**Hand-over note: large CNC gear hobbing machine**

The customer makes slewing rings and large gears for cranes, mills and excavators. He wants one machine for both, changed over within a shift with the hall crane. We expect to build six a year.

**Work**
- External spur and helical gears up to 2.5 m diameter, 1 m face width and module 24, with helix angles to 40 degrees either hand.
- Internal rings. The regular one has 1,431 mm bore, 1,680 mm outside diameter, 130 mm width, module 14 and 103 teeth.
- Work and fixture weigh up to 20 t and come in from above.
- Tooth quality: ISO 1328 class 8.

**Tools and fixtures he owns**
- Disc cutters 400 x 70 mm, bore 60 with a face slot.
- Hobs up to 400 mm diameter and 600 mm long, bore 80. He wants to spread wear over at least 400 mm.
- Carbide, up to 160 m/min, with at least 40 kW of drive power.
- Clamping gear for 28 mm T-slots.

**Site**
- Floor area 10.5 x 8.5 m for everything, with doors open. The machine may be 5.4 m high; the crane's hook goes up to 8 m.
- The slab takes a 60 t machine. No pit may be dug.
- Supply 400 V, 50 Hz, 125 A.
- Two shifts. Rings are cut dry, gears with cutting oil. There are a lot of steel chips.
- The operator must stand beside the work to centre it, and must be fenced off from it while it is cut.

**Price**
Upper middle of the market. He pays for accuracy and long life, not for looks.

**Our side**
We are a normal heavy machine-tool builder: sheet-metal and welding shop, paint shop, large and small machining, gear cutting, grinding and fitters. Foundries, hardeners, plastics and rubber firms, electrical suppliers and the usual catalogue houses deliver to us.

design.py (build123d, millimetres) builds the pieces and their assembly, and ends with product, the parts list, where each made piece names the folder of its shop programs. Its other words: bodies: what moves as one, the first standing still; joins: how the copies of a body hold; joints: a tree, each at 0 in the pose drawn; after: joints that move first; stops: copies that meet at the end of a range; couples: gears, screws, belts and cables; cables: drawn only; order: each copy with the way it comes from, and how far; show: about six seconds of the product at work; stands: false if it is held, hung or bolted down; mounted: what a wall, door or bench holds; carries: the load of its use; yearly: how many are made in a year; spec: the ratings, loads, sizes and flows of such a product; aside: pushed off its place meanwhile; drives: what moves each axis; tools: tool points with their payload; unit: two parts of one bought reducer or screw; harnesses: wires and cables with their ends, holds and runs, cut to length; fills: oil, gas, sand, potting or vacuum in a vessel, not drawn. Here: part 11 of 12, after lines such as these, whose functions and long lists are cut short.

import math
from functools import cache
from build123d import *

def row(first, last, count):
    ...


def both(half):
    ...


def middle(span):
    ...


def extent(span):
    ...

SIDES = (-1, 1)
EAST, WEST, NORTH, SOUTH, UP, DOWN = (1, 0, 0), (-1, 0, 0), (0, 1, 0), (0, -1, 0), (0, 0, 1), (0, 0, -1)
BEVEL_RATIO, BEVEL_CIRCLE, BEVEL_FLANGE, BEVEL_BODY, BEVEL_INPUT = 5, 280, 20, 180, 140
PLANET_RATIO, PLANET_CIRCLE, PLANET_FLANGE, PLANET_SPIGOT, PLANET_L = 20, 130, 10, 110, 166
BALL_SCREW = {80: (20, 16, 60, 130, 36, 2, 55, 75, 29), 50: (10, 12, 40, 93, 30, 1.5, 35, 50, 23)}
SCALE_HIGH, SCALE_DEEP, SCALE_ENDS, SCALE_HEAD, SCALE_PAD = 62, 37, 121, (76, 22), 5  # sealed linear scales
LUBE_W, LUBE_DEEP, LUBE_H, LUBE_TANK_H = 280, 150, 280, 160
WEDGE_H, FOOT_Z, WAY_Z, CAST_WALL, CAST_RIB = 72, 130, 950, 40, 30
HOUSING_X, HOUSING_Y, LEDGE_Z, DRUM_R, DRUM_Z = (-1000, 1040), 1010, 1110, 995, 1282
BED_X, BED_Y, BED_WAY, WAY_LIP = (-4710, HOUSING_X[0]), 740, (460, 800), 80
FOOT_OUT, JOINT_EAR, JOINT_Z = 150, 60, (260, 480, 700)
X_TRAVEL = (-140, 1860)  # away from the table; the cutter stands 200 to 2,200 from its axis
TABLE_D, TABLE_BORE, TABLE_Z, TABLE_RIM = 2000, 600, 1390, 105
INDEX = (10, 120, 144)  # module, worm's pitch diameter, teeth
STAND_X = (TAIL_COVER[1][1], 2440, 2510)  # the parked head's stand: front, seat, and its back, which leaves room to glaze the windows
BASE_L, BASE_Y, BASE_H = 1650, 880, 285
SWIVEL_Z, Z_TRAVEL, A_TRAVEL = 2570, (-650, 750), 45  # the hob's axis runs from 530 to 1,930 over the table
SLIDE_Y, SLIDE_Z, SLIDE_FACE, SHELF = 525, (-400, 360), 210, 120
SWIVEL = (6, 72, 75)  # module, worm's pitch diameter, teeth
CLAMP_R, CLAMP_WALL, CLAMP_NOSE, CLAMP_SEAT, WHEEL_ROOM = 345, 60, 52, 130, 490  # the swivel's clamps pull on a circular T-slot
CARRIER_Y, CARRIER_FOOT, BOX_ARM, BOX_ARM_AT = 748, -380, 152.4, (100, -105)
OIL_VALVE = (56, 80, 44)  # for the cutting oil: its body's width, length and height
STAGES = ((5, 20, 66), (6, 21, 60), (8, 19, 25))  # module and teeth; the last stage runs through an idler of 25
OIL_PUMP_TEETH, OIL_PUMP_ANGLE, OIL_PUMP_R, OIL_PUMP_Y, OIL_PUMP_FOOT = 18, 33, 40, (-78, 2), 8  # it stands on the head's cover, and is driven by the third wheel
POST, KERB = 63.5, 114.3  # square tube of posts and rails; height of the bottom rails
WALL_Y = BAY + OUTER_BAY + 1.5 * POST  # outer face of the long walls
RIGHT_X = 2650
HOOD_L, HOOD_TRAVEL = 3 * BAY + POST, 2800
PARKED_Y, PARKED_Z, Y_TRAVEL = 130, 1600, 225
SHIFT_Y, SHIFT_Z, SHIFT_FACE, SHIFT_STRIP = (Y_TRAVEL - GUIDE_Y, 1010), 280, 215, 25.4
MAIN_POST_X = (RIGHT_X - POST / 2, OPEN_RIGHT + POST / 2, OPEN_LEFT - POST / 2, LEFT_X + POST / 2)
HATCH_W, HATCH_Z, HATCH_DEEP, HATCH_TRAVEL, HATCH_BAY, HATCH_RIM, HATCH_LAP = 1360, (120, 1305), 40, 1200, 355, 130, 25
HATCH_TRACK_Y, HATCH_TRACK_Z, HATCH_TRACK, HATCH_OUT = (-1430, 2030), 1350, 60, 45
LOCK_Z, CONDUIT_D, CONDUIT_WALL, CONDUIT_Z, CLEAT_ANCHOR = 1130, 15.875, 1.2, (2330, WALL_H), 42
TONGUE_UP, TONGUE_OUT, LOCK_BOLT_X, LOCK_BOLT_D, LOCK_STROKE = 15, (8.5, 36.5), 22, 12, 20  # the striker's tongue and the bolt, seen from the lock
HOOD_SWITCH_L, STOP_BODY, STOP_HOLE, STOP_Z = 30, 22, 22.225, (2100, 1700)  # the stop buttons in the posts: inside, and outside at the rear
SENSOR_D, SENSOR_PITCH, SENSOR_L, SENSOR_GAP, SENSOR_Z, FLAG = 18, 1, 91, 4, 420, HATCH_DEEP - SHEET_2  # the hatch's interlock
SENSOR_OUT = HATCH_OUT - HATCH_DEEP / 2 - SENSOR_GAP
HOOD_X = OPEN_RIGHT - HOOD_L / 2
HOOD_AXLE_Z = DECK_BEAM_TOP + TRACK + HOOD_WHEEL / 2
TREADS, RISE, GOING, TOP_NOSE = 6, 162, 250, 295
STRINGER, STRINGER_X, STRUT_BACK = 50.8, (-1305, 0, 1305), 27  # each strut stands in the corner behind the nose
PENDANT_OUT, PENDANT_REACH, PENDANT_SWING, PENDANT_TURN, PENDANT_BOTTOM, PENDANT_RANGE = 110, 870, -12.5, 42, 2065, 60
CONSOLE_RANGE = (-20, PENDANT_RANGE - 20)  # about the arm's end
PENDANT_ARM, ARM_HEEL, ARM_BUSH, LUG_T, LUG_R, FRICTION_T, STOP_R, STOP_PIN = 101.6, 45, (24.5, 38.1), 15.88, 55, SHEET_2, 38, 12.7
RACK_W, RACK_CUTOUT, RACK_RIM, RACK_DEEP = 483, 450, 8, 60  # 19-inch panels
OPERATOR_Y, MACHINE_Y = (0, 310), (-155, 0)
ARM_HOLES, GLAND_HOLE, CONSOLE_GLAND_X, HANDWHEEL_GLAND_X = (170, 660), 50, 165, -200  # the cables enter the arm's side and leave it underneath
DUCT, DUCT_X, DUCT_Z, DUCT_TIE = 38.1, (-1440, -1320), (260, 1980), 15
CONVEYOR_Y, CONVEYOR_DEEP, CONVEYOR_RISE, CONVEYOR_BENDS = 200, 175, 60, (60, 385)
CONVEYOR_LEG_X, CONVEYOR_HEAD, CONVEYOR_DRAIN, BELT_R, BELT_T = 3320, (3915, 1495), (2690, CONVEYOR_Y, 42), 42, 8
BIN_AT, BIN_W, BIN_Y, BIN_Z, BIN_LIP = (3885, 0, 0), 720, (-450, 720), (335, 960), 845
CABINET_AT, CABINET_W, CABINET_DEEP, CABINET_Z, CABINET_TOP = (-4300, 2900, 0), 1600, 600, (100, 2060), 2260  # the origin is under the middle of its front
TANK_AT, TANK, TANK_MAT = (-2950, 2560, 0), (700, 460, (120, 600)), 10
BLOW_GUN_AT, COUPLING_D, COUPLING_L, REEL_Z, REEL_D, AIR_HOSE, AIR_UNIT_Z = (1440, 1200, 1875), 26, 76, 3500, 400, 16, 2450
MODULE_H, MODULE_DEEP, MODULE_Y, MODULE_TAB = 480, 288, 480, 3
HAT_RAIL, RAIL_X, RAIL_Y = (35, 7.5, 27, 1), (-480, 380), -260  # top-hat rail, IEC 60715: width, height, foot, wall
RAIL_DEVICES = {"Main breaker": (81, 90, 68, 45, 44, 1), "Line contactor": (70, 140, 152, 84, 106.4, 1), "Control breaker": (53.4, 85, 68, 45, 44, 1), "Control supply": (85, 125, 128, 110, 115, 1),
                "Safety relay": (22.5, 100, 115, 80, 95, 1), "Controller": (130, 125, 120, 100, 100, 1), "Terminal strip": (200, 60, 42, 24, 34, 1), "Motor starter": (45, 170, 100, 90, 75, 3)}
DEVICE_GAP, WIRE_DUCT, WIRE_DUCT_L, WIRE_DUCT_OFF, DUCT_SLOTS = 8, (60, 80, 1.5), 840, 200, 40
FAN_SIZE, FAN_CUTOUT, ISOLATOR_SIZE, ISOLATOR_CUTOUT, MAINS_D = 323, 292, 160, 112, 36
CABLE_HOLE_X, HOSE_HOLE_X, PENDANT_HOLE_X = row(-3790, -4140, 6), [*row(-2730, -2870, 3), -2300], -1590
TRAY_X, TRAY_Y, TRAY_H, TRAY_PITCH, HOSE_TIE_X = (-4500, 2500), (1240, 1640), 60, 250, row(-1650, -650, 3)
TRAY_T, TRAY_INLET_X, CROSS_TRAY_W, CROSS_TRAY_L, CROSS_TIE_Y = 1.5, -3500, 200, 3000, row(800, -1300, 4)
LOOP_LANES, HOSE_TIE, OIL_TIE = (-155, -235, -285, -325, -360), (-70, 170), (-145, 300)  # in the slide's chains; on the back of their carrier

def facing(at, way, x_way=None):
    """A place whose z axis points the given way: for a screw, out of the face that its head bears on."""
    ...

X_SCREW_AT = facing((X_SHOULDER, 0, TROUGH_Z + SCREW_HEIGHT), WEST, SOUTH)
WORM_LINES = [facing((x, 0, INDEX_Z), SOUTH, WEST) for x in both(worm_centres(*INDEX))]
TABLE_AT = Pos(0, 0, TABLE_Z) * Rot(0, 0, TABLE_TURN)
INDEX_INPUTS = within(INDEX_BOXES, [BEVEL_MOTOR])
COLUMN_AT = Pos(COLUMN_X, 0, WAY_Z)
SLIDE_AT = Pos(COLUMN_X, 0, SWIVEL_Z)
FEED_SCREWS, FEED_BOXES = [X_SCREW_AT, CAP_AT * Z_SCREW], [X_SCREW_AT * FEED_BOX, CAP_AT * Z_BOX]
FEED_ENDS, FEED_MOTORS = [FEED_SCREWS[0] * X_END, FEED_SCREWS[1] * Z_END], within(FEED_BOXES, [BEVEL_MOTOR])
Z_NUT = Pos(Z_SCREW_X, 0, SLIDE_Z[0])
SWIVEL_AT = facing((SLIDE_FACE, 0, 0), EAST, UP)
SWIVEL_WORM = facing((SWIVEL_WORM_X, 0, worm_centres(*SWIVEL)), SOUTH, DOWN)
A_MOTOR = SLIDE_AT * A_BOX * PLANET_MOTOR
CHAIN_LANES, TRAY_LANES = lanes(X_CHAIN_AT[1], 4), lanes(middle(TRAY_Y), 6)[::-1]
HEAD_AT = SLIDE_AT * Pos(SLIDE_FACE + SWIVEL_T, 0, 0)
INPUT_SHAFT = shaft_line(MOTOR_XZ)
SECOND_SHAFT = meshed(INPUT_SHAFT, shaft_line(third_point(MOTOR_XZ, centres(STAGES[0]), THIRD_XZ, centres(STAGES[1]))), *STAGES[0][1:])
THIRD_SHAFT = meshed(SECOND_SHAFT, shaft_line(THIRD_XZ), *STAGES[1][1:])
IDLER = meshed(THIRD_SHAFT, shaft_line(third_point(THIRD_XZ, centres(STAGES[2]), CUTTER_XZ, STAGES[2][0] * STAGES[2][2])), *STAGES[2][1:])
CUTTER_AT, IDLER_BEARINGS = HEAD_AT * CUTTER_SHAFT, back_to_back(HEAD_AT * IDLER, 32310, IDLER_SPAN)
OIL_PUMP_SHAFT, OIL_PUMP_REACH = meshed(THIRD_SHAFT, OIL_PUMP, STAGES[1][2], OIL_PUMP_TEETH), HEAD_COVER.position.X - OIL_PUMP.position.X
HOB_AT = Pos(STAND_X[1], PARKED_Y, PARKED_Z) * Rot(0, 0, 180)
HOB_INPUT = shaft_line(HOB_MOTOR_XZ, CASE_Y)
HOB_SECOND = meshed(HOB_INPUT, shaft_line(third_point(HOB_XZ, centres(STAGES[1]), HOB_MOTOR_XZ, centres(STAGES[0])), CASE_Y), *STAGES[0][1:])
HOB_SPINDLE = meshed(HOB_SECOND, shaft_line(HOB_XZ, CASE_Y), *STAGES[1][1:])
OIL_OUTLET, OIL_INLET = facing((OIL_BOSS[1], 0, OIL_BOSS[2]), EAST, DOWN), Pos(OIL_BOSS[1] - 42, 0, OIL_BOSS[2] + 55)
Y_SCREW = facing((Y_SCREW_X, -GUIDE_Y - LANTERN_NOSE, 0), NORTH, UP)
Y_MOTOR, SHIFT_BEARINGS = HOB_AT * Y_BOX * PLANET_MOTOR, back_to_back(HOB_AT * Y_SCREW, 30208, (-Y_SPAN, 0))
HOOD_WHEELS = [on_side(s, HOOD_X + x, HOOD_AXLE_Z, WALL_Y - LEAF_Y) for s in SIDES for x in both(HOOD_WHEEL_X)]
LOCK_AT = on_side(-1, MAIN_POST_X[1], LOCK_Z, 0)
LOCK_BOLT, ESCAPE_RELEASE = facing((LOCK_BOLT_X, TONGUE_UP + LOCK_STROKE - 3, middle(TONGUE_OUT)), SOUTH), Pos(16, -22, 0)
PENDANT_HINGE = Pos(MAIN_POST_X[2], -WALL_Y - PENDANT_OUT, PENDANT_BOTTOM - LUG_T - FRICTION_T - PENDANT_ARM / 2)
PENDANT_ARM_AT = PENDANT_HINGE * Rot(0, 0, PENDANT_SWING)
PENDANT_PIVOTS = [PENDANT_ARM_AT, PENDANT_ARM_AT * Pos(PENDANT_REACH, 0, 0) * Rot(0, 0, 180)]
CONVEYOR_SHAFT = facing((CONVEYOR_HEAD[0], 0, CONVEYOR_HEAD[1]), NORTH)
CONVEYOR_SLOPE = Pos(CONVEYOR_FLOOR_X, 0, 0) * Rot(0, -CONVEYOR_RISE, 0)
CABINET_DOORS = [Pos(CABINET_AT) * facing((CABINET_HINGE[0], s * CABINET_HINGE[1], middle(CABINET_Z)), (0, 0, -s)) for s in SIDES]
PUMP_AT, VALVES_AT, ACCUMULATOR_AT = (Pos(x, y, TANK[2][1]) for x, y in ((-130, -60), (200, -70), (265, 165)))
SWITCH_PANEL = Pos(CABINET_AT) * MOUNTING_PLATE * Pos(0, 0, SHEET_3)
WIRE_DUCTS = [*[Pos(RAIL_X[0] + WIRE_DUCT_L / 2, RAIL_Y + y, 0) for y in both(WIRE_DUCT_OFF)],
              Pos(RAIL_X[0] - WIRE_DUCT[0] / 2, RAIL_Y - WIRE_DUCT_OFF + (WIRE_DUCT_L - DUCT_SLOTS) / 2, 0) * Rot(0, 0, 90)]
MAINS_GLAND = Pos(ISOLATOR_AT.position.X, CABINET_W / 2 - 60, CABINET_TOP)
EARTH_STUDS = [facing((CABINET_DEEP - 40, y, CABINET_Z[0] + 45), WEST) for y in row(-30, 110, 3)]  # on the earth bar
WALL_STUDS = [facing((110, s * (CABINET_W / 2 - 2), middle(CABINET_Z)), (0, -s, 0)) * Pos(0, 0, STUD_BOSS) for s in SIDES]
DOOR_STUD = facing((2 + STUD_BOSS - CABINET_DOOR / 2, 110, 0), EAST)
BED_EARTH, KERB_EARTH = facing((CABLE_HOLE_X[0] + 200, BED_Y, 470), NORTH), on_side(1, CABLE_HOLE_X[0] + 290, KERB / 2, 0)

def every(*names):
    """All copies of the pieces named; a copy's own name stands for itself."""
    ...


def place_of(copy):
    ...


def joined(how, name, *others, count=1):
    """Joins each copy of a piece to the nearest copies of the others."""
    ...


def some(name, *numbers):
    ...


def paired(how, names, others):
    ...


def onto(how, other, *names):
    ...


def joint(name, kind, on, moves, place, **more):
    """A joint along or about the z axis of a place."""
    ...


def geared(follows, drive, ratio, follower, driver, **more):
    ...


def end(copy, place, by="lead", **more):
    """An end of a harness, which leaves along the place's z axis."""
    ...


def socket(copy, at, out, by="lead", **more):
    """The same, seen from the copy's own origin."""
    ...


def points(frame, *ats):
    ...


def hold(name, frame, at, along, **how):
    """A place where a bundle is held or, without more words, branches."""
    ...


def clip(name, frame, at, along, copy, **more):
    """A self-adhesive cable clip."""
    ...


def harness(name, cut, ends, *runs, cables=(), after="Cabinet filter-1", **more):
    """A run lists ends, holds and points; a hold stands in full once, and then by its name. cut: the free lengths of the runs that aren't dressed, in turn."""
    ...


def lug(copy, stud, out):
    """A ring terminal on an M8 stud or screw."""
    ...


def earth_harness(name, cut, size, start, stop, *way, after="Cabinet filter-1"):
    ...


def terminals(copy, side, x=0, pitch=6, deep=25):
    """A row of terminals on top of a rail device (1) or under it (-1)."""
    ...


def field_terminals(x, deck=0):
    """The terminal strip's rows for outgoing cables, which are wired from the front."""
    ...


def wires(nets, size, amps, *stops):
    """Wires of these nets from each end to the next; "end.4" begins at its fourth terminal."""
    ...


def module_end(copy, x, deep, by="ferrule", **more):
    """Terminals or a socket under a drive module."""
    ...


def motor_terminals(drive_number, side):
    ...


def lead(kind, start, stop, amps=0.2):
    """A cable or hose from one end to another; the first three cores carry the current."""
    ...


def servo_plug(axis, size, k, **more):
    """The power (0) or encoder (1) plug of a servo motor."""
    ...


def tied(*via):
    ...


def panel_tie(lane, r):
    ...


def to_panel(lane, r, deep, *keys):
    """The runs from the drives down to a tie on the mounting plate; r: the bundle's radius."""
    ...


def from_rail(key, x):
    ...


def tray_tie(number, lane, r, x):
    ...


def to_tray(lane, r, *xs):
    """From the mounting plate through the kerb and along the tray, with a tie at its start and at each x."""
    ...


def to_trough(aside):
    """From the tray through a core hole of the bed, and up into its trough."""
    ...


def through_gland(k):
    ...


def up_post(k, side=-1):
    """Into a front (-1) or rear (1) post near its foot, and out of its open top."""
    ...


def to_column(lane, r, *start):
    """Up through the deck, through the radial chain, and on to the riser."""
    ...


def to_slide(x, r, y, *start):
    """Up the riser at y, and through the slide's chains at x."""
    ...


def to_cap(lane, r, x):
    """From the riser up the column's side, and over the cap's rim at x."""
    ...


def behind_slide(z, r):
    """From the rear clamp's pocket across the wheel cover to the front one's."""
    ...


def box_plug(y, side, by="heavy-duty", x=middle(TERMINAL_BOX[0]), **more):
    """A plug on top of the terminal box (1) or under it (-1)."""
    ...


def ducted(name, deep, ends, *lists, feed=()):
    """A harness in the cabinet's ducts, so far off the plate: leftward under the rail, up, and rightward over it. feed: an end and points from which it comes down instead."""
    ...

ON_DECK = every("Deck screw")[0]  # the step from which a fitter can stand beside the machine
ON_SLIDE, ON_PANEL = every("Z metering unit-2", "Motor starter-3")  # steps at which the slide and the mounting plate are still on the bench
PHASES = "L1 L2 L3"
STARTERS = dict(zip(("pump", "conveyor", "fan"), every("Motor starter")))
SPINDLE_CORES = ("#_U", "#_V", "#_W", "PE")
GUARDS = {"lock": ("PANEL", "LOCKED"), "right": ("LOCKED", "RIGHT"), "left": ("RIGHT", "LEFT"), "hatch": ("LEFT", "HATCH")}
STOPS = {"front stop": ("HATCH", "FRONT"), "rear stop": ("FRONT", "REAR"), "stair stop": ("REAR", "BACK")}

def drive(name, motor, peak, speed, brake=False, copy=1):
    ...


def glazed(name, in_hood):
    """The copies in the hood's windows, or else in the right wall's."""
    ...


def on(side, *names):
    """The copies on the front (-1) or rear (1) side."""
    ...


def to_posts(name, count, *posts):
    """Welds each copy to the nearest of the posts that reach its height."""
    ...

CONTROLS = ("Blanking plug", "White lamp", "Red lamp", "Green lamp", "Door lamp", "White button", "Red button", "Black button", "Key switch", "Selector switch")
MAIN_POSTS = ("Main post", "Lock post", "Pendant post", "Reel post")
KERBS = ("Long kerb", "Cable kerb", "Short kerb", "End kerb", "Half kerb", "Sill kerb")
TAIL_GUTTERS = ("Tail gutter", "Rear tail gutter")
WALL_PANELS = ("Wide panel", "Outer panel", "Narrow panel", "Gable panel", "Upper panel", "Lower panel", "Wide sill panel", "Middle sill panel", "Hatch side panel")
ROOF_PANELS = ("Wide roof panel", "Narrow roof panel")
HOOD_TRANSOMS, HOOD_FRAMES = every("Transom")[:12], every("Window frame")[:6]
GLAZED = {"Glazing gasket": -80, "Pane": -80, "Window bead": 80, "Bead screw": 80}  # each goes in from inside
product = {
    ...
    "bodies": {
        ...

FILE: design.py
        "shift slide": every(*some("Bearing cap", *range(8, 11)), "Motor ring-2", *some("Motor ring screw", *range(5, 9)), "Main motor-2", *some("Main motor screw", *range(9, 17)),
            "Sight glass-2", "Input seal-2", "Breather-2", "Drain plug-2", *some("Head eye bolt", 3, 4), *some("Cap shim", 5, 6), "Grease nipple", "Shift slide", "Shift strip", "Shift strip screw", "Gear case lid", "Gear case screw",
            "Hob drive bearing cup", "Spindle bearing cup", "Spindle seal", "Spindle cap", "Arbor support", "Arbor bush", "Arbor support bolt", "Y nut", "Y nut screw",
                             "Shift gib", "Shift gib screw", "Shift wiper", "Shift clamp", "Shift clamp screw", "Shift apron", "Apron screw", "Case pump", "Case pump screw", "Case suction pipe", "Spray bar"),
        "hob": every("Hob spindle", "Bull wheel", "Bull wheel key", "Front spindle spacer", "Rear spindle spacer", "Spindle bearing cone", "Spindle lock nut", "Seal ring", "Hob arbor",
            "Hob", "Hob key", "Hob nut", "Drawbar", "Drawbar nut"),
        "y screw": every("Y screw", "Shift bearing cone", "Shift lock nut", "Y screw key", "Shift coupling", "Y gearbox shaft"),
        "y motor": every("Y gearbox hub", "Y gearbox clamp screw", "Y motor shaft"),
        "conveyor": every("Conveyor motor shaft"),
        "bin": every("Bin tub", "Bin chassis", "Bin wheel"),
        "hood": every("Hood bottom rail", "Hood top rail", "Hood stile", *some("Transom", *range(1, 13)), "Hood beam", "Hood brace", "Hood panel", "Hood skirt", "Hood roof panel",
            "Hood head rail", "Head rail bolt", *some("Window frame", *range(1, 7)), *[copy for name in GLAZED for copy in glazed(name, True)], "Hood handle", "Hood striker", "Hood flag", "Hood axle", "Hood axle nut"),
        "hood bolt": every("Hood lock bolt"),
        "hood wheel 1": every("Hood wheel-1"),
        "hood wheel 2": every("Hood wheel-2"),
        "hood wheel 3": every("Hood wheel-3"),
        "hood wheel 4": every("Hood wheel-4"),
        "hatch": every("Hatch", "Hatch panel", "Hatch handle", "Hatch flag", "Hatch hanger", "Hanger nut"),
        "pendant arm": every("Pendant arm", "Arm bush", "Arm plug", "Arm stop pin", "Conduit gland-1"),
        "pendant": every("Friction washer-3", "Friction washer-4", "Pendant pivot bolt", "Pivot nut", "Pivot lock nut", "Console pad", "Pendant foot", "Pendant foot screw", "Console bottom rail", "Console right rail",
            "Console top rail", "Console left rail", "Console corner", "Corner screw", "Console front", "Console back", "Console back screw", "Operator panel", "Operator keys", "Screen",
            "Machine panel", "Machine keys", "Emergency stop", "Emergency stop disc", "Panel screw", "Legend holder", "Blanking plug", "White lamp", "Red lamp", "Green lamp", "Door lamp",
            "White button", "Red button", "Black button", "Key switch", "Selector switch", "Handwheel box", "Handwheel stop", "Handwheel screw", "Conduit gland-2"),
        "cabinet door 1": every("Cabinet door-1"),
        "cabinet door 2": every("Cabinet door-2"),
        "blow gun": every("Blow gun", "Hose stop"),
    },
    "joins": [
        # Beds and table housing
        *onto("press", "Table housing", "Bed dowel"),
        # Table and its drive
        *onto("glue", "Table", "Track liner"), *paired("press", ["Table bearing outer", "Table bearing inner"], ["Table housing", "Wheel hub"]),
        *paired("press", ["Index bearing cup"], ["Index sleeve"]), *joined("press", "Index bearing cone", "Index worm"), *paired("press", ["Index gearbox output"], ["Index worm"]),
        *onto("clamp", "C motor shaft", "Index gearbox input-1"), *onto("press", "Cross shaft", "Index gearbox input"),  # the shrink discs press their hubs on all round
        *paired("press", ["Table seal", "Worm seal"], ["Table housing", "Index sleeve-1", "Index sleeve-3"]),
        # Column and radial feed
        *onto("glue", "Column", "Way liner"), *joined("press", "Feed bearing cup", "Feed bearing housing"), *paired("press", ["End bearing outer"], ["Screw end bracket"]),
        *joined("press", "Feed bearing cone", "X screw", "Z screw"), *paired("press", ["End bearing inner"], ["X screw", "Z screw"]),
        *paired("press", ["Feed gearbox output", "Feed screw seal"], ["X screw", "Z screw", "Feed bearing housing"]), *paired("clamp", ["Feed gearbox input"], ["X motor shaft", "Z motor shaft"]),
        # Vertical slide and swivel
        *paired("press", ["Swivel bearing cup"], ["Swivel sleeve"]), *onto("press", "Swivel worm", "Swivel bearing cone", "A gearbox shaft"), *onto("clamp", "A motor shaft", "A gearbox hub"), *onto("glue", "Vertical slide", "Slide liner"),
        *onto("weld", "Box arm", "Arm flange", "Chain carrier"), *onto("weld", "Gallows beam", "Gallows plate", "Gallows post"), *paired("weld", ["Chain anchor", "Chain arm"], ["Gallows post", "Cable riser"]),
        *paired("weld", ["Relief rail"], ["Chain anchor", "Chain carrier", "Chain arm", "Chain deck plate"]),
        # Internal milling head, and the pieces that both heads have
        *onto("press", "Internal head", "Head bearing cup", "Cutter bearing cup"), *onto("press", "Cutter arbor", "Arbor bearing inner"), *onto("press", "Oil pump shaft", "Pump pinion"),
        *paired("press", ["Head bearing cone", "Cutter bearing cone"], [shaft for shaft in ("Input shaft-1", "Second shaft-1", "Third shaft", "Cutter spindle") for _ in SIDES]),
        *onto("press", "Idler", "Idler bearing cup"), *onto("press", "Idler pin", "Idler bearing cone"),
        *onto("press", "Internal head", "Cutter seal"), *paired("press", ["Input seal"], ["Motor ring"]),
        # Hob head on its stand
        *onto("press", "Shift slide", "Hob drive bearing cup", "Spindle bearing cup"), *paired("press", ["Hob drive bearing cone"], ["Input shaft-2"] * 2 + ["Second shaft-2"] * 2),
        *onto("press", "Second shaft-2", "Flywheel"), *onto("press", "Hob spindle", "Spindle bearing cone", "Bull wheel", "Seal ring"), *onto("press", "Arbor support", "Arbor bush"),
        *onto("press", "Shift lantern", "Shift bearing cup"), *onto("press", "Y screw", "Shift bearing cone", "Shift coupling"), *onto("press", "Shift coupling", "Y gearbox shaft"), *onto("clamp", "Y motor shaft", "Y gearbox hub"),
        *paired("press", ["Spindle seal", "Shift screw seal"], ["Spindle cap", "Shift lantern"]), *onto("glue", "Shift slide", "Shift wiper"),
        # Decks, chip conveyor and bin
        *joined("weld", "Deck leg", "Deck foot"), *onto("weld", "Cable tray", *some("Deck foot", 5, 6, 7, 8), "Cross tray-1"), *joined("weld", "Deck leg", "Deck beam"), *joined("weld", "Deck joist", "Deck beam", count=2),
        *[join for name in ("Bed gutter", *TAIL_GUTTERS, "Hood track") for join in joined("weld", name, "Deck beam")], *joined("weld", "Hood stop", "Hood track"),
        *paired("weld", ["Housing gutter", "Housing gutter", "Chip chute"], ["Bed gutter", *TAIL_GUTTERS, *TAIL_GUTTERS]),
        # Hood
        *joined("weld", "Hood stile", "Hood bottom rail"), *joined("weld", "Hood stile", "Hood head rail"), *paired("weld", ["Hood head rail"], ["Hood top rail"]),
        *joined("weld", "Hood beam", "Hood top rail", count=2), *joined("weld", "Hood brace", "Hood beam"),
        *[join for name in (*HOOD_TRANSOMS, *HOOD_FRAMES, "Hood panel", "Hood skirt") for join in joined("weld", name, "Hood stile", count=2)],
        *joined("weld", "Hood brace", "Hood stile"), *joined("weld", "Hood handle", "Hood stile"), *joined("weld", "Hood roof panel", "Hood beam", count=2),
        *paired("glue", ["Glazing gasket"], ["Window frame"]),
        *onto("weld", "Hood bottom rail", "Hood striker"), *onto("weld", "Hood top rail", "Hood flag"), *onto("weld", "Roof beam-2", "Hood keeper"),
        # Walls, roof and hatch
        *[join for name in ("Top gusset", "Tee gusset", "Foot gusset", "Jamb gusset") for join in to_posts(name, 1)],
        *[join for name in (*WALL_PANELS, *some("Transom", 13, 14, 15), "Window frame-7", "Window frame-8") for join in to_posts(name, 2)],
        *joined("weld", "Sill beam", *MAIN_POSTS, count=2), *onto("weld", "Hatch lintel", "Window jamb", "Window post", "Hatch post", "Sensor post"),
        *paired("weld", ["Wall post", "Window jamb"], ["Long kerb"] * 3 + ["Cable kerb"] * 3 + ["End kerb"] * 3 + ["Half kerb"]), *paired("weld", ["Hatch post", "Sensor post"], ["Half kerb"]),
        *joined("weld", "Sill post", "Sill kerb"), *joined("weld", "Sill post", "Sill beam"), *joined("weld", "Floor cleat", *KERBS)[:6], *paired("weld", some("Floor cleat", 7, 8), ["Half kerb"]),
        *[join for k in (1, 2, 6) for join in to_posts(f"Roof beam-{k}", 2, *MAIN_POSTS)], *[join for k in (3, 4, 5) for join in joined("weld", f"Roof beam-{k}", "Long top rail", "Rear top rail", count=2)],
        *onto("weld", "Rear top rail", *some("Main post", 3, 5), *some("Wall post", 4, 5, 6)), *onto("weld", "Roof beam-6", *some("Wall post", 7, 8, 9)),
        *onto("weld", "End kerb", *some("Main post", 2, 5)), *onto("weld", "Cable kerb", "Main post-5"), *joined("clamp", "Post stop", "Lock post", "Reel post"),
        *[join for name in ("Outer roof panel", "Lifting bar") for join in joined("weld", name, "Lid beam", count=2)], *joined("rests", "Lifting bar", "Roof beam-1", "End top rail", count=2),
        *[join for name in ROOF_PANELS for join in joined("weld", name, "Roof beam", "End top rail", count=2)],
        *onto("weld", "Hatch track", "Window jamb", "Main post-4"), *onto("weld", "Hatch", "Hatch panel", "Hatch handle", "Hatch flag"), *paired("weld", ["Switch pad"], ["Short top rail-1", "Long top rail-1"]), *onto("weld", "Top gusset-3", "Conduit"), *onto("weld", "Lock post", "Conduit eye"),
        # Stairs
        *paired("weld", ["Tread strut"], ["Stringer"] * TREADS), *paired("weld", ["Tread strut"], [tread for tread in every("Tread") for _ in STRINGER_X]),
        *[[tread, stringer, "weld"] for s in SIDES for tread in on(s, "Tread") for stringer in on(s, "Stringer")],
        *joined("weld", "Stringer", "Stair soffit"), *joined("weld", "Stringer", "Sill beam"), *joined("weld", "Upper newel", "Tread", count=2), *joined("weld", "Lower newel", "Tread-9", "Tread-10"),
        *[join for name in ("Upper newel", "Lower newel") for rail in ("Handrail", "Knee rail") for join in paired("weld", [name], [rail])], *paired("weld", ["Handrail end"], ["Handrail"]),
        # Pendant
        *paired("clamp", ["Conduit gland"], ["Pendant arm", "Console bottom rail"]), *onto("weld", "Pendant post", "Pendant lug", "Duct elbow"), *joined("weld", "Duct", "Duct elbow"),
        *[join for name in ("Arm bush", "Arm plug", "Arm stop pin") for join in joined("weld", name, "Pendant arm")],
        *[join for name in CONTROLS for join in joined("clamp", name, "Console front")], *onto("glue", "Operator panel", "Screen"),
        # Cabinet and hydraulic unit
        *onto("clamp", "Device rail", *RAIL_DEVICES), *onto("clamp", "Cabinet", "Cabinet fan", "Cabinet filter"), *onto("rests", "Tank mat", "Power unit"), *onto("press", "Blow gun", "Hose stop"),
    ],
    "joints": [
        joint("c axis", "hinge", "frame", "table", TABLE_AT),
        joint("index worm", "hinge", "frame", "index worm", WORM_LINES[0]),
        joint("damping worm", "hinge", "frame", "damping worm", WORM_LINES[1]),
        joint("c motor", "hinge", "frame", "c motor", INDEX_INPUTS[0]),
        joint("x axis", "slide", "frame", "column", X_SCREW_AT, range=list(X_TRAVEL), after={"z axis": 500}),
        joint("x screw", "hinge", "frame", "x screw", X_SCREW_AT),
        joint("x motor", "hinge", "frame", "x motor", FEED_MOTORS[0]),
        joint("x cover", "slide", "frame", "x cover", X_SCREW_AT, range=[end / 2 for end in X_TRAVEL]),
        joint("z axis", "slide", "column", "slide", SLIDE_AT * Z_NUT, range=list(Z_TRAVEL), after={"x axis": 1200}),
        joint("z screw", "hinge", "column", "z screw", FEED_SCREWS[1]),
        joint("z motor", "hinge", "column", "z motor", FEED_MOTORS[1]),
        joint("a axis", "hinge", "slide", "head", SLIDE_AT * SWIVEL_AT, range=list(both(A_TRAVEL)), after={"z axis": 600}),
        joint("swivel worm", "hinge", "slide", "swivel worm", SLIDE_AT * SWIVEL_WORM),
        joint("a motor", "hinge", "slide", "a motor", A_MOTOR),
        joint("b axis", "hinge", "head", "cutter", CUTTER_AT),
        *[joint(name, "hinge", "head", name, HEAD_AT * line) for name, line in (("idler", IDLER), ("third shaft", THIRD_SHAFT), ("second shaft", SECOND_SHAFT), ("input shaft", INPUT_SHAFT), ("oil pump", OIL_PUMP_SHAFT))],
        joint("y axis", "slide", "frame", "shift slide", HOB_AT * Y_SCREW, range=list(both(Y_TRAVEL))),
        joint("y screw", "hinge", "frame", "y screw", HOB_AT * Y_SCREW),
        joint("y motor", "hinge", "frame", "y motor", Y_MOTOR),
        *[joint(name, "hinge", "shift slide", name, HOB_AT * line) for name, line in (("hob", HOB_SPINDLE), ("hob second", HOB_SECOND), ("hob input", HOB_INPUT))],
        joint("conveyor", "hinge", "frame", "conveyor", CONVEYOR_SHAFT),
        joint("bin", "slide", "frame", "bin", facing(BIN_AT, SOUTH), range=[0, 1500], loose=True),
        joint("hood", "slide", "frame", "hood", facing((HOOD_X, 0, HOOD_AXLE_Z), WEST), range=[0, HOOD_TRAVEL], lifts_off=True, after={"hood bolt": LOCK_STROKE}),
        joint("hood bolt", "slide", "frame", "hood bolt", LOCK_AT * LOCK_BOLT, range=[0, LOCK_STROKE]),
        *[joint(f"hood wheel {k + 1}", "hinge", "hood", f"hood wheel {k + 1}", wheel) for k, wheel in enumerate(HOOD_WHEELS)],
        joint("hatch", "slide", "frame", "hatch", facing((RIGHT_X + HATCH_OUT, 0, HATCH_TRACK_Z), NORTH), range=[0, HATCH_TRAVEL]),
        joint("pendant arm", "hinge", "frame", "pendant arm", PENDANT_HINGE, range=[-PENDANT_RANGE, 0], holds_by=["Friction washer-2", "Pendant arm-1"]),
        joint("pendant", "hinge", "pendant arm", "pendant", PENDANT_PIVOTS[1], range=list(CONSOLE_RANGE), holds_by=["Friction washer-4", "Pendant arm-1"]),
        *[joint(f"cabinet door {k + 1}", "hinge", "frame", f"cabinet door {k + 1}", door, range=[0, 90]) for k, door in enumerate(CABINET_DOORS)],
        joint("blow gun", "hinge", "frame", "blow gun", Pos(BLOW_GUN_AT), slack=True),
    ],
    "stops": [
        {"joint": "hood", "at": 0, "between": every("Hood stile-1", "Hood buffer-1")}, {"joint": "hood", "at": HOOD_TRAVEL, "between": every("Hood stile-4", "Hood buffer-3")},
        {"joint": "hatch", "at": 0, "between": ["Hatch hanger-1", "Track stop-1"]}, {"joint": "hatch", "at": HATCH_TRAVEL, "between": ["Hatch hanger-2", "Track stop-2"]},
        *[{"joint": "pendant arm", "at": at, "between": ["Arm stop pin-1", "Pendant lug-2"]} for at in (-PENDANT_RANGE, 0)],
        *[{"joint": "pendant", "at": at, "between": ["Pendant foot-1", "Arm stop pin-2"]} for at in CONSOLE_RANGE],
        *[{"joint": f"cabinet door {k}", "at": at, "between": [f"Cabinet door-{k}", "Cabinet-1"]} for k in (1, 2) for at in (0, 90)],
    ],

    "couples": [
        geared("index worm", "c axis", -INDEX[2], "Index worm-1", "Index wheel-1"),
        geared("damping worm", "c axis", INDEX[2], "Index worm-2", "Index wheel-1"),
        geared("c motor", "index worm", BEVEL_RATIO, "Index gearbox input-1", "Index gearbox output-1", unit=True),
        geared("x screw", "x axis", -360 / BALL_SCREW[80][0], "X screw-1", "X nut-1", unit=True),
        geared("x motor", "x screw", BEVEL_RATIO, "Feed gearbox input-1", "Feed gearbox output-1", unit=True),
        geared("x cover", "x axis", 0.5, "X cover middle box-1", "X cover moving box-1", unit=True),
        geared("z screw", "z axis", 360 / BALL_SCREW[80][0], "Z screw-1", "Z nut-1", unit=True),
        geared("z motor", "z screw", BEVEL_RATIO, "Feed gearbox input-2", "Feed gearbox output-2", unit=True),
        geared("swivel worm", "a axis", -SWIVEL[2], "Swivel worm-1", "Swivel wheel-1"),
        geared("a motor", "swivel worm", PLANET_RATIO, "A gearbox hub-1", "A gearbox shaft-1", unit=True),
        geared("idler", "b axis", -1, "Idler-1", "Spindle gear-1"),
        geared("third shaft", "idler", -STAGES[2][2] / STAGES[2][1], "Third pinion-1", "Idler-1"),
        geared("second shaft", "third shaft", -STAGES[1][2] / STAGES[1][1], "Second shaft-1", "Third wheel-1"),
        geared("input shaft", "second shaft", -STAGES[0][2] / STAGES[0][1], "Input shaft-1", "Second wheel-1"),
        geared("oil pump", "third shaft", -STAGES[1][2] / OIL_PUMP_TEETH, "Pump pinion-1", "Third wheel-1"),
        geared("y screw", "y axis", -360 / BALL_SCREW[50][0], "Y screw-1", "Y nut-1", unit=True),
        geared("y motor", "y screw", PLANET_RATIO, "Y gearbox hub-1", "Y gearbox shaft-1", unit=True),
        geared("hob second", "hob", -STAGES[1][2] / STAGES[1][1], "Second shaft-2", "Bull wheel-1"),
        geared("hob input", "hob second", -STAGES[0][2] / STAGES[0][1], "Input shaft-2", "Second wheel-2"),
        *[{"follows": f"hood wheel {k + 1}", "drive": "hood", "between": [f"Hood wheel-{k + 1}", f"Hood track-{k // 2 + 1}"], "friction": True} for k in range(len(HOOD_WHEELS))],
    ],
    "drives": [
        drive("c axis", "C motor", 40_000, 24),
        drive("x axis", "X motor", 160_000, 100),
        drive("z axis", "Z motor", 160_000, 100, brake=True),
        drive("a axis", "A motor", 18_000, 6, brake=True),  # the hob head is swivelled with its shift in the middle; the clamps hold it in the cut
        drive("b axis", "Main motor", 5400, 900),
        drive("y axis", "Y motor", 60_000, 25, brake=True),
        drive("hob", "Main motor", 4200, 900, copy=2),
        drive("conveyor", "Conveyor motor", 450, 50),
        {"joint": "hood bolt", "by": ["Hood lock-1", "Hood lock bolt-1"], "rated": 20, "peak": 40, "speed": 200, "brake": False},
    ],
    "tools": [
        {"on": "Table-1", "at": [0, 0, TABLE_Z], "payload_kg": 25_000},
    ],
    "carries": [{"on": [copy], "newtons": 1500} for copy in ("Tread-1", "Deck plate-1")],  # a person, EN ISO 14122
    "fills": [
        *[{"in": copy, "of": "mineral oil", "litres": litres} for copy, litres in (("Power unit-1", 120), ("Table housing-1", 85), ("Internal head-1", 9), ("Shift slide-1", 52))],
    ],
    # Supplies: 3 x 400 V, 50 Hz, 110 A from the hall to the main switch and main breaker (125 A); through the line contactor and supply module a 600 V DC link (80 kW) for the drives;
    # through the control breaker (16 A) the starters, the cabinet fan, the way oil pump (230 V) and 24 V, 20 A for control, brakes and valves. The cables are under "harnesses".
    # Cutter or hob motor: the spindle drive (85 A), four cores of 35 mm2 and an encoder cable through the drag chains to the terminal box, where the fitted head is plugged in; its fan, and with it the hob head's oil pump: starter 3.
    # X, Z and C motors: servo drives 2 and 3 (17 A), 4 mm2 and an encoder cable each, and one for each scale and the table's ring. A and Y motors: servo drive 1 (8 A), 1.5 mm2 and an encoder cable.
    # Z, A and Y brakes: 24 V from their drives, two cores of the motor's cable. Pump motor (8 A) and conveyor motor (1.5 A): starters 1 and 2, 4 x 1.5 mm2. Valves: 24 V outputs, through the valve box.
    # Cutting oil for hobbing, 60 l/min at 3 bar, comes from a filter unit that stands apart, and goes back to it from the conveyor's outlet; its valve: a 24 V output, through the terminal box. Gashing is dry.
    # Pendant: 24 V and the bus, in the duct and arm. The five emergency stops (pendant, handwheel, each deck, rear stair), the hood lock, the hood switches and the hatch sensor: two channels to the safety relay,
    # which takes the torque off the drives and drops the line contactor. Reference switch: a 24 V input. Drives, cabinet doors, bed and enclosure are bonded to the earth bar.
    "cables": [],
    "harnesses": [
        # In the cabinet
        harness("Mains", [129, 745], {"hall": {"by": "open", "at": points(Pos(CABINET_AT) * MAINS_GLAND, (0, 0, 150))[0], "out": list(DOWN)}, "switch": socket("Main switch", (0, 1 - ISOLATOR_CUTOUT / 2, -60), SOUTH, "ferrule", pitch=22)},
                ["hall", hold("gland", Pos(CABINET_AT) * MAINS_GLAND, (0, 0, 22), DOWN, by="Cabinet-1"), "switch"], cables=[lead("mains", "hall", "switch", 110)]),
        ducted("Line", 50, {"switch": socket("Main switch", (0, 20, -110), DOWN, "ferrule", pitch=22, after="Main switch-1"), "breaker": terminals("Main breaker", 1, pitch=27), "strip": terminals("Terminal strip", 1, -85, 16)},
               wires(PHASES, 50, 110, "switch", "breaker"), wires("N PE", 25, 1, "switch.4", "strip"), feed=["switch", *points(SWITCH_PANEL, (-570, 400, 277), (WIRE_DUCTS[2].position.X, 440, 50))]),
        ducted("Contactor feed", 55, {"breaker": terminals("Main breaker", -1, pitch=27), "contactor": terminals("Line contactor", -1, pitch=23)}, wires(PHASES, 50, 110, "breaker", "contactor")),
        ducted("Auxiliary feed", 25, {"contactor": terminals("Line contactor", -1, pitch=23, deep=60), "breaker": terminals("Control breaker", -1, pitch=17.8)}, wires(PHASES, 16, 13, "contactor", "breaker")),
        ducted("Auxiliaries", 16, {"breaker": terminals("Control breaker", 1, pitch=17.8), "supply": terminals("Control supply", -1, pitch=10), "strip": terminals("Terminal strip", 1, -50, 8),
                                   **{name: terminals(copy, 1, -6, 11) for name, copy in STARTERS.items()}},
               wires(PHASES, 4, 12, "breaker", "strip", *STARTERS), wires(PHASES, 2.5, 1, "breaker", "supply")),
        ducted("Control", 29, {"coil": terminals("Line contactor", 1), "supply": terminals("Control supply", 1), "relay": terminals("Safety relay", 1, pitch=2.8), "control": terminals("Controller", 1, pitch=8),
                               "strip": terminals("Terminal strip", 1, 35, 8), **{name: terminals(copy, 1, 16, 4, 60) for name, copy in STARTERS.items()}},
               wires("+24V 0V", 4, 12, "supply", "relay", "control", "strip"), wires("STOP1 STOP2 BACK1 BACK2", 0.75, 0.1, "relay.3", "strip.3"), wires("LINE", 0.75, 0.5, "relay.7", "coil"),
               wires("0V", 0.75, 0.5, "supply.3", "coil.2"), wires("0V", 0.75, 0.5, "supply.4", *[f"{name}.2" for name in STARTERS]), wires("SAFE", 0.75, 0.1, "relay.8", "control.3"),
               *[wires(name.upper(), 0.75, 0.2, f"control.{4 + k}", name) for k, name in enumerate(STARTERS)], wires("VALVE1 VALVE2 VALVE3 PRESSURE HOME LOCK FLOOD", 0.75, 1.3, "control.7", "strip.7")),
        harness("Module feed", [], {"contactor": terminals("Line contactor", 1, pitch=23, deep=92), "module": module_end("Supply module", -100, 100, pitch=25)},
                {"via": ["contactor", *points(SWITCH_PANEL, (-348, -40, 100), (-300, 100, 100)), "module"], "dressed": True}, wires=wires(PHASES, 50, 98, "contactor", "module")),
        harness("Drive bus", [870], {"control": socket("Controller", (0, 20, RAIL_DEVICES["Controller"][2]), UP, "RJ45"), "module": socket("Supply module", (0, -40, MODULE_DEEP + 5), UP, "RJ45")},
                ["control", *points(SWITCH_PANEL, (-60, -150, 290), (-180, 300, 400)), "module"], cables=[lead("bus", "control", "module")]),
        harness("Cabinet fan", [1045], {"vent": field_terminals(-12), "fan": socket("Cabinet fan", (0, 0, -130), DOWN)},
                ["vent", *points(SWITCH_PANEL, (80, -420, 130), (-350, -660, 270)), "fan"], cables=[lead("mains motor", "vent", "fan", 0.3)]),
        harness("Safe torque off", [980], {key: socket(copy, at, UP, "pluggable 5.08 4", row=list(UP))
                                         for key, copy, at in (("relay", "Safety relay", (0, 0, RAIL_DEVICES["Safety relay"][2])), ("module", "Supply module", (0, 40, MODULE_DEEP + 5)))},
                ["relay", *points(SWITCH_PANEL, (-150, -150, 280), (-230, 330, 410)), "module"], cables=[lead("enable", "relay", "module", 4)]),
        # Protective earth
        harness("Drive earth", [], {"module": module_end("Supply module", 120, 100), "strip": terminals("Terminal strip", 1, -25)},
                {"via": ["module", *points(SWITCH_PANEL, (-80, 60, 100), (93, -60, 100), (93, -130, 100), (93, -180, 33)), "strip"], "dressed": True}, wires=wires("PE", 25, 0, "strip", "module"), after=ON_PANEL),
        earth_harness("Earth bar", [695], 25, terminals("Terminal strip", -1, -77), {**lug("Cabinet", Pos(CABINET_AT) * EARTH_STUDS[1], UP), "after": "Main switch-1"},
                      *points(SWITCH_PANEL, (30, RAIL_Y - WIRE_DUCT_OFF, 110), (-20, -700, 70)), after=ON_PANEL),
        earth_harness("Enclosure earth", [1090], 16, lug("Cabinet", Pos(CABINET_AT) * EARTH_STUDS[0], SOUTH), lug("Earth screw-2", KERB_EARTH, WEST),
                      *points(Pos(CABINET_AT), (550, -170, 80), (552, -400, 15)), *through_gland(0), *points(Pos(CABINET_AT), (CABINET_DEEP + 40, -870, 45))),
        earth_harness("Bed earth", [2625], 25, lug("Cabinet", Pos(CABINET_AT) * EARTH_STUDS[2], DOWN), lug("Earth screw-1", BED_EARTH, DOWN), *points(Pos(CABINET_AT), (500, 0, 15)),
                      *[(CABLE_HOLE_X[0], WALL_Y + y, KERB / 2) for y in (170, -150)], (CABLE_HOLE_X[0] + 100, TRAY_Y[0], 90), (CABLE_HOLE_X[0] + 200, BED_Y + FOOT_OUT, FOOT_Z + 80)),
        *[earth_harness(f"Door earth {k + 1}", [520], 6, lug("Cabinet", Pos(CABINET_AT) * WALL_STUDS[k], DOWN), lug(f"Cabinet door-{k + 1}", CABINET_DOORS[k] * DOOR_STUD, DOWN),
                        *points(Pos(CABINET_AT), (50, s * (CABINET_W / 2 - 90), middle(CABINET_Z) - 220)), after="Cabinet door-1") for k, s in enumerate(SIDES)],
        # To the beds and the table
        harness("Bed signals", [630, 460, 415, 415, 615, 1280, 1002, 752, 2565, 990, 1252, 850, 290, 230, 1002, 1975], {"X": module_end("Servo drive-2", 0, 265, "D-sub 25"), "C": module_end("Servo drive-3", 0, 265, "D-sub 25"), "ring": module_end("Servo drive-3", 0, 230, "D-sub 15"),
                                   "X motor": servo_plug("X", "feed", 1, exit=list(EAST), row=list(NORTH)), "C motor": servo_plug("C", "feed", 1), "table": socket("Encoder head", (-13, 0, 20), WEST),
                                   "home": field_terminals(92), "switch": socket("Reference switch", (35, -32, 35), SOUTH)},
                *to_panel(0, 9, 250, "X", "C", "ring"), from_rail("home", 330), to_tray(0, 9, -2400, -1650),
                ["tray 3", *to_trough(-50), "X motor"], ["tray 3", (-1250, 1300, 200), "C motor"], ["tray 3", tray_tie(4, 0, 6, -400), (-150, 1300, 180), *[clip(f"wall {k + 1}", Pos(), (-130, HOUSING_Y + 4, z), UP, "Table housing-1") for k, z in enumerate((420, 700))], "table"],
                ["tray 4", tray_tie(5, 0, 3, 600), (960, 1200, 300), (985, 1050, 800), (960, 950, 1020), (905, 850, 1160), "switch"],
                cables=[lead("encoder", "X", "X motor"), lead("encoder", "C", "C motor"), lead("encoder", "ring", "table"), lead("sensor", "home", "switch")]),
        harness("Bed power", [580, 450, 440, 460, 1450, 1002, 752, 2530, 1035, 1002, 1002, 1002, 1002, 485, 415, 415, 415, 475, 400, 450, 260, 350], {"X": motor_terminals(2, 1), "C": motor_terminals(3, -1), "belt": terminals(STARTERS["conveyor"], -1, pitch=10, deep=60),
                                 "X motor": servo_plug("X", "feed", 0, exit=list(EAST), row=list(NORTH)), "C motor": servo_plug("C", "feed", 0), "conveyor": socket("Conveyor motor", (-200, 31.5, CONVEYOR_Y + 115), NORTH)},
                *to_panel(1, 11, 135, "X", "C"), from_rail("belt", 340), to_tray(1, 11, -2400, -1650), ["tray 3", *to_trough(0), "X motor"], ["tray 3", (-1180, 1280, 200), "C motor"],
                ["tray 3", *[tray_tie(k + 4, 1, 4, x) for k, x in enumerate(row(-650, 2350, 4))], (2540, 1440, 40),
                 *[clip(f"kerb {k + 1}", Pos(), (RIGHT_X - POST - 4, y, KERB - 20), SOUTH, "Half kerb-2") for k, y in enumerate(row(1200, 400, 3))], (RIGHT_X - POST, CONVEYOR_Y + 25, KERB - 20),
                 clip("case", Pos(), (RIGHT_X + 120, CONVEYOR_Y + 4, KERB - 20), EAST, "Conveyor case-1"), hold("brace", Pos(), (CONVEYOR_LEG_X - 200, CONVEYOR_Y + 34, 360), EAST, tie="Conveyor case-1"),
                 hold("leg", Pos(), (CONVEYOR_LEG_X, CONVEYOR_Y + 34, 650), UP, tie="Conveyor case-1"),
                 *[clip(f"slope {k + 1}", CONVEYOR_SLOPE, (x, CONVEYOR_Y + 4, -CONVEYOR_DEEP / 2), EAST, "Conveyor case-1") for k, x in enumerate((1250, 1500))], "conveyor"],
                cables=[lead("feed", "X", "X motor", 17), lead("feed", "C", "C motor", 17), lead("mains motor", "belt", "conveyor", 1.5)]),
        harness("Power unit", [435, 820, 555, 520, 1325], {"pump": terminals(STARTERS["pump"], -1, pitch=10, deep=60), "valves": field_terminals(55),
                                  "motor": end("Power unit", Pos(TANK_AT) * PUMP_AT * facing((-140, 0, 170), DOWN)), "box": end("Power unit", Pos(TANK_AT) * VALVES_AT * facing((50, 60, 370), WEST))},
                [*from_rail("pump", 250)[:-1], panel_tie(6, 7), *through_gland(1), hold("tank", Pos(TANK_AT), (-TANK[0] / 2 - 80, 85, 300), UP), (-3300, 2560, 660), "motor"], from_rail("valves", 200),
                ["tank", (-3300, 2650, 620), (-2850, 2700, 630), (-2830, 2620, 900), "box"], cables=[lead("mains motor", "pump", "motor", 8), lead("valves", "valves", "box", 1.3)]),
        # To the column and the slide
        harness("Spindle power", [1125, 1635, 752, 1580, 1960, 390, 582, 582, 715, 2520, 870], {"B": module_end("Spindle drive", 0, 130, pitch=24), "box": box_plug(1130, 1, x=150, amps=100, fitted_in_place=True)},
                tied("B", *points(SWITCH_PANEL, (320, RAIL_Y, 170)), panel_tie(2, 16)), to_tray(2, 16, -2650), *to_column(3, 16, "tray 2"), *to_slide(LOOP_LANES[0], 16, CHAIN_LANES[3], "riser"),
                tied("carrier", *points(SLIDE_AT, (40, 900, 590)), "box"), cables=[lead(core, "B", "box", 85) for core in SPINDLE_CORES]),
        harness("Column power", [580, 470, 450, 435, 425, 545, 625, 1830, 752, 1580, 1960, 395, 582, 582, 650, 2520, 820, 1265, 2010, 945], {"A": motor_terminals(1, -1), "Y": motor_terminals(1, 1), "Z": motor_terminals(2, -1), "fan": terminals(STARTERS["fan"], -1, pitch=10, deep=60), "oil": field_terminals(78), "flood": field_terminals(3),
                                    "Z motor": servo_plug("Z", "brake", 0), "pump": socket("Lube pump", (0, -LUBE_DEEP / 2, LUBE_H), UP), "box": box_plug(1065, 1, x=140, amps=16, fitted_in_place=True)},
                *to_panel(3, 14, 125, "A", "Y", "Z"), from_rail("fan", 350), from_rail("oil", 280), from_rail("flood", 120), to_tray(3, 14, -2650), *to_column(2, 14, "tray 2"), *to_slide(LOOP_LANES[1], 10, CHAIN_LANES[2], "riser"),
                tied("carrier", *points(SLIDE_AT, (-20, 870, 560)), "box"), [*to_cap(2, 7, -560), "Z motor"], ["riser", *points(COLUMN_AT, (-680, 1000, 1080)), "pump"],
                cables=[lead("small", "A", "box", 8), lead("small", "Y", "box", 8), lead("mains motor", "fan", "box", 0.5), lead("brake", "Z", "Z motor", 16), lead("lube", "oil", "pump", 0.5), lead("oil valve", "flood", "box", 0.5)]),
        harness("Column signals", [620, 475, 415, 415, 400, 400, 410, 2035, 752, 1585, 1960, 395, 582, 582, 615, 2520, 745, 1265, 2025, 715, 310, 295], {"B": module_end("Spindle drive", 0, 230, "D-sub 25"), "A": module_end("Servo drive-1", 0, 230, "D-sub 25"), "Y": module_end("Servo drive-1", 0, 265, "D-sub 25"),
                                      "Z": module_end("Servo drive-2", 0, 230, "D-sub 25"), "X scale": module_end("Servo drive-2", 0, 195, "D-sub 15"), "Z scale": module_end("Servo drive-2", 0, 160, "D-sub 15"),
                                      "Z motor": servo_plug("Z", "brake", 1), "X head": socket("X scale head", (-SCALE_HEAD[0] / 2, -12, 20), WEST), "box": box_plug(1000, 1, x=90, amps=5, fitted_in_place=True)},
                *to_panel(4, 12, 230, "B", "A", "Y", "Z", "X scale", "Z scale"), to_tray(4, 12, -2650), *to_column(1, 12, "tray 2"), *to_slide(LOOP_LANES[2], 9, CHAIN_LANES[1], "riser"),
                tied("carrier", *points(SLIDE_AT, (-70, 850, 530)), "box"), [*to_cap(1, 4, -680), "Z motor"],
                ["arm", *points(COLUMN_AT, (-590, 1150, 540), (-710, 920, 480)), *[clip(f"base {k + 1}", COLUMN_AT, (-710, BASE_Y + 4, z), DOWN, "Column-1", after="X scale bracket-1") for k, z in enumerate((250, -50))], "X head"],
                cables=[*[lead("encoder", key, "box") for key in ("B", "A", "Y", "Z scale")], lead("encoder", "Z", "Z motor"), lead("encoder", "X scale", "X head")]),
        # On the slide; the fitted head is plugged in at the terminal box
        harness("Cutter motor", [1900], {"B": box_plug(1250, -1, amps=100), "motor": socket("Main motor-1", (-95, 195, -590), WEST)},
                {"via": ["B", *points(SLIDE_AT, (150, 1200, -620), (400, 1050, -560), (450, 960, 150)), "motor"], "cover": "sleeve"}, cables=[lead(core, "B", "motor", 85) for core in SPINDLE_CORES]),
        harness("Cutter encoder and fan", [2215], {"fan": box_plug(1380, 1, amps=10), "motor": socket("Main motor-1", (-60, 200, -640), DOWN)},
                {"via": ["fan", *points(SLIDE_AT, (200, 1380, 360), (290, 1370, 100), (330, 1330, -480), (450, 1260, -300), (600, 1200, 280)), "motor"], "cover": "grey conduit 20"},
                cables=[lead("mains motor", "fan", "motor", 0.5), lead("encoder", "fan", "motor")]),
        harness("Swivel motor", [605, 500], {"A": box_plug(1210, 1, x=150, amps=10), "motor": servo_plug("A", "small", 0), "encoder": servo_plug("A", "small", 1)},
                ["A", *points(SLIDE_AT, (300, 1030, 400)), "motor"], ["A", *points(SLIDE_AT, (290, 1080, 360)), "encoder"], cables=[lead("small", "A", "motor", 9), lead("encoder", "A", "encoder")]),
        harness("Z scale", [1465, 230, 455], {"box": box_plug(900, -1, "M23", 150, fitted_in_place=True), "head": socket("Z scale head", (-SCALE_HEAD[0] / 2, -12, 20), WEST)},
                ["box", *points(SLIDE_AT, (190, 790, -320), (205, 690, -100), (130, 620, 90), (96, SLIDE_Y, 96), (90, CLAMP_R + 50, 96)), *behind_slide(80, 4)[:3], *points(SLIDE_AT, (-310, -185, 40)), "head"],
                cables=[lead("encoder", "box", "head")]),
        harness("Oil valve", [245, 185], {"box": box_plug(830, -1, "M12 3", 50), "coil": socket("Oil valve", (OIL_VALVE[0] / 2 + 28, -22, OIL_VALVE[2] / 2), SOUTH)},
                ["box", *points(SLIDE_AT, (30, 785, -300)), clip("carrier", SLIDE_AT, (8, CARRIER_Y - 3, -175), UP, "Chain carrier-1", after="Chain carrier-1"), "coil"], cables=[lead("oil valve", "box", "coil", 0.5)]),
        # The parked head's plugs and hose stand in parking sockets on its stand
        harness("Hob oil", [720], {"plug": socket("Head stand", (middle(STAND_X[1:]), -30, PARKED_Z + 480), UP, "fitting"), "head": end("Hob head base", HOB_AT * OIL_INLET * Pos(0, 0, 34), "fitting", drawn="Oil coupling-1")},
                ["plug", *points(HOB_AT * OIL_INLET, (-60, 80, 355), (0, 0, 190)), "head"], cables=[lead("cutting oil", "plug", "head")], after=ON_DECK),
        harness("Shift clamps", [900, 305], {"plug": socket("Head stand", (middle(STAND_X[1:]), 210, PARKED_Z + 480), UP, "fitting"), "clamp": socket("Shift clamp-2", (-43, 0, 35), WEST, "fitting", after="Shift apron-1")},
                ["plug", *points(HOB_AT, (20, -150, 720), (150, -270, 620)), clip("slide", HOB_AT, (SHIFT_FACE + 5, -290, SHIFT_Z - 25), DOWN, "Shift slide-1", after="Shift apron-1"), "clamp"],
                cables=[lead("clamp", "plug", "clamp")], after=ON_DECK),
        harness("Shift clamp link", [485], {key: socket(f"Shift clamp-{k}", (43, 0, 35), EAST, "fitting") for key, k in (("upper", 2), ("lower", 1))},
                ["upper", *points(HOB_AT, (SHIFT_FACE + 30, 190, 0)), "lower"], cables=[lead("clamp", "upper", "lower")], after="Shift apron-1"),
        harness("Case pump", [890], {"fan": socket("Main motor-2", (0, 210, -430), UP), "pump": socket("Case pump", (0, -75, 130), SOUTH)},
                ["fan", "pump"], cables=[lead("mains motor", "fan", "pump", 0.4)], after=ON_DECK),
        harness("Hob motor", [1500], {"B": socket("Head stand", (middle(STAND_X[1:]), -150, PARKED_Z + 480), UP, "heavy-duty", amps=100, row=list(NORTH)), "motor": socket("Main motor-2", (95, 195, -590), EAST)},
                {"via": ["B", *points(HOB_AT, (0, 250, 960), (20, -120, 1080), (50, -270, 750)), "motor"], "cover": "sleeve"},
                cables=[*[lead(core, "B", "motor", 85) for core in SPINDLE_CORES], lead("encoder", "B", "motor"), lead("mains motor", "motor", "B", 0.9)], after=ON_DECK),
        harness("Shift motor", [1635, 400, 335], {"Y": socket("Head stand", (middle(STAND_X[1:]), 300, PARKED_Z + 480), UP, "heavy-duty", amps=16, row=list(NORTH)), "motor": servo_plug("Y", "small", 0), "encoder": servo_plug("Y", "small", 1)},
                tied("Y", *points(HOB_AT, (-40, -400, 700), (-50, -950, 300), (-60, -1280, 90)), clip("fork", HOB_AT, (100, -1350, 75), WEST, every("Y motor")[0])), ["fork", "motor"], ["fork", "encoder"],
                cables=[lead("small", "Y", "motor", 8), lead("encoder", "Y", "encoder")], after=ON_DECK),
        # Pendant and guards
        harness("Pendant and guards", [540, 600, 530, 535, 545, 555, 2245, 752, 752, 745, 708, 708, 708, 5430, 1035, 1000, 1030, 1030, 1135, 970, 495, 495, 495, 495, 495, 1180, 150, 4360, 1065, 1800, 925, 630, 235, 505, 600, 610, 620, 1090, 2150, 590, 190], {**{f"{name} terminals": field_terminals(80 - 32 * k, 1) for k, name in enumerate(GUARDS)},
                                       **{f"{name} terminals": field_terminals(64 - 32 * k, 2) for k, name in enumerate(STOPS)},
                                       **{name: socket(copy, (11, 0, 6 - STOP_BODY), EAST) for name, copy in zip(STOPS, every("Post stop"))},
                                          "pendant": field_terminals(24), "bus": socket("Controller", (30, -25, RAIL_DEVICES["Controller"][2]), UP, "RJ45"),
                                          "lock": socket("Hood lock", (0, 0, 0), DOWN, "M12 8", fitted_in_place=True), "right": socket("Junction box-1", (-30, 0, 40), WEST, "M12 8", fitted_in_place=True),
                                          "left": socket("Junction box-2", (30, 0, 55), EAST, "M12 8"), "hatch": socket("Hatch sensor", (0, 0, SENSOR_OUT - SENSOR_L), DOWN),
                                          "screen": socket("Operator panel", (RACK_CUTOUT / 2, 60, -45), EAST, "RJ45"),
                                          "keys": socket("Machine panel", (CONSOLE_GLAND_X, MACHINE_Y[0] + 10, -45), SOUTH, "pluggable 5.08 7", fitted_in_place=True)},
                [*from_rail("pendant", 140)[:-1], panel_tie(5, 10)], from_rail("bus", 100), *[from_rail(f"{name} terminals", 210 - 18 * k) for k, name in enumerate(GUARDS)], to_tray(5, 10, -2650, -1900),
                tied("tray 3", (-1650, 1200, 90), *[hold(name, Pos(), (PENDANT_HOLE_X, y, TRAY_T + 10), SOUTH, tie="Cross tray-1") for name, y in zip(("rear", "bed 1", "bed 2", "front"), CROSS_TIE_Y)]),
                ["front", (-1490, -1540, 85), (-1320, -1720, 160), *up_post(2), "left"],
                ["tray 3", *[tray_tie(k + 4, 5, 5, x) for k, x in enumerate(row(-900, 2100, 4))], (2380, 1230, 90), (2470, 930, 150), (2500, 700, 380), "hatch"],
                ["front", (-1490, -1560, 80), (-1250, -1800, 80), *[clip(f"kerb {k + 1}", Pos(), (x, POST - WALL_Y + 5, KERB - 30), EAST, "Sill kerb-1") for k, x in enumerate(row(-1000, 1400, 6))],
                 (1660, -1870, 230), *up_post(1)[:2], hold("post", Pos(), (MAIN_POST_X[1], POST / 2 - WALL_Y + 15, LOCK_Z - 120), UP), "lock"],
                ["post", *points(place_of("Conduit-1"), (-20, 45, -600), (-20, 45, -110), (-20, 8, -70), *[(0, 0, z) for z in row(0, extent(CONDUIT_Z), 25)], (80, 35, extent(CONDUIT_Z) + 45)), "right"],
                ["front", (PENDANT_HOLE_X, -1700, 20), *points(Pos(0, -WALL_Y - DUCT / 2, 0), (PENDANT_HOLE_X, 90, KERB / 2), (PENDANT_HOLE_X + 15, -35, KERB / 2 + 30), (DUCT_X[0] - 7, 0, DUCT_Z[0] - 70)),
                 hold("mouth", Pos(DUCT_X[0], -WALL_Y - DUCT / 2, DUCT_Z[0]), (-7, 0, DUCT_TIE), UP, tie="Duct-1"), *[(DUCT_X[0], -WALL_Y - DUCT / 2, z) for z in row(DUCT_Z[0], DUCT_Z[1] - 50, 12)[1:]],
                 hold("duct", Pos(DUCT_X[1], -WALL_Y - DUCT / 2, DUCT_Z[1]), (-DUCT_TIE, 0, -7), EAST, tie="Duct elbow-1"),
                 *points(PENDANT_ARM_AT, (ARM_HOLES[0] - 20, 170, -10), (ARM_HOLES[0], PENDANT_ARM / 2, 0), (ARM_HOLES[0] + 100, -10, 0), (ARM_HOLES[1] - 60, 0, 20)),
                 hold("arm", place_of("Conduit gland-1"), (0, 0, 0), UP, by="Conduit gland-1")],
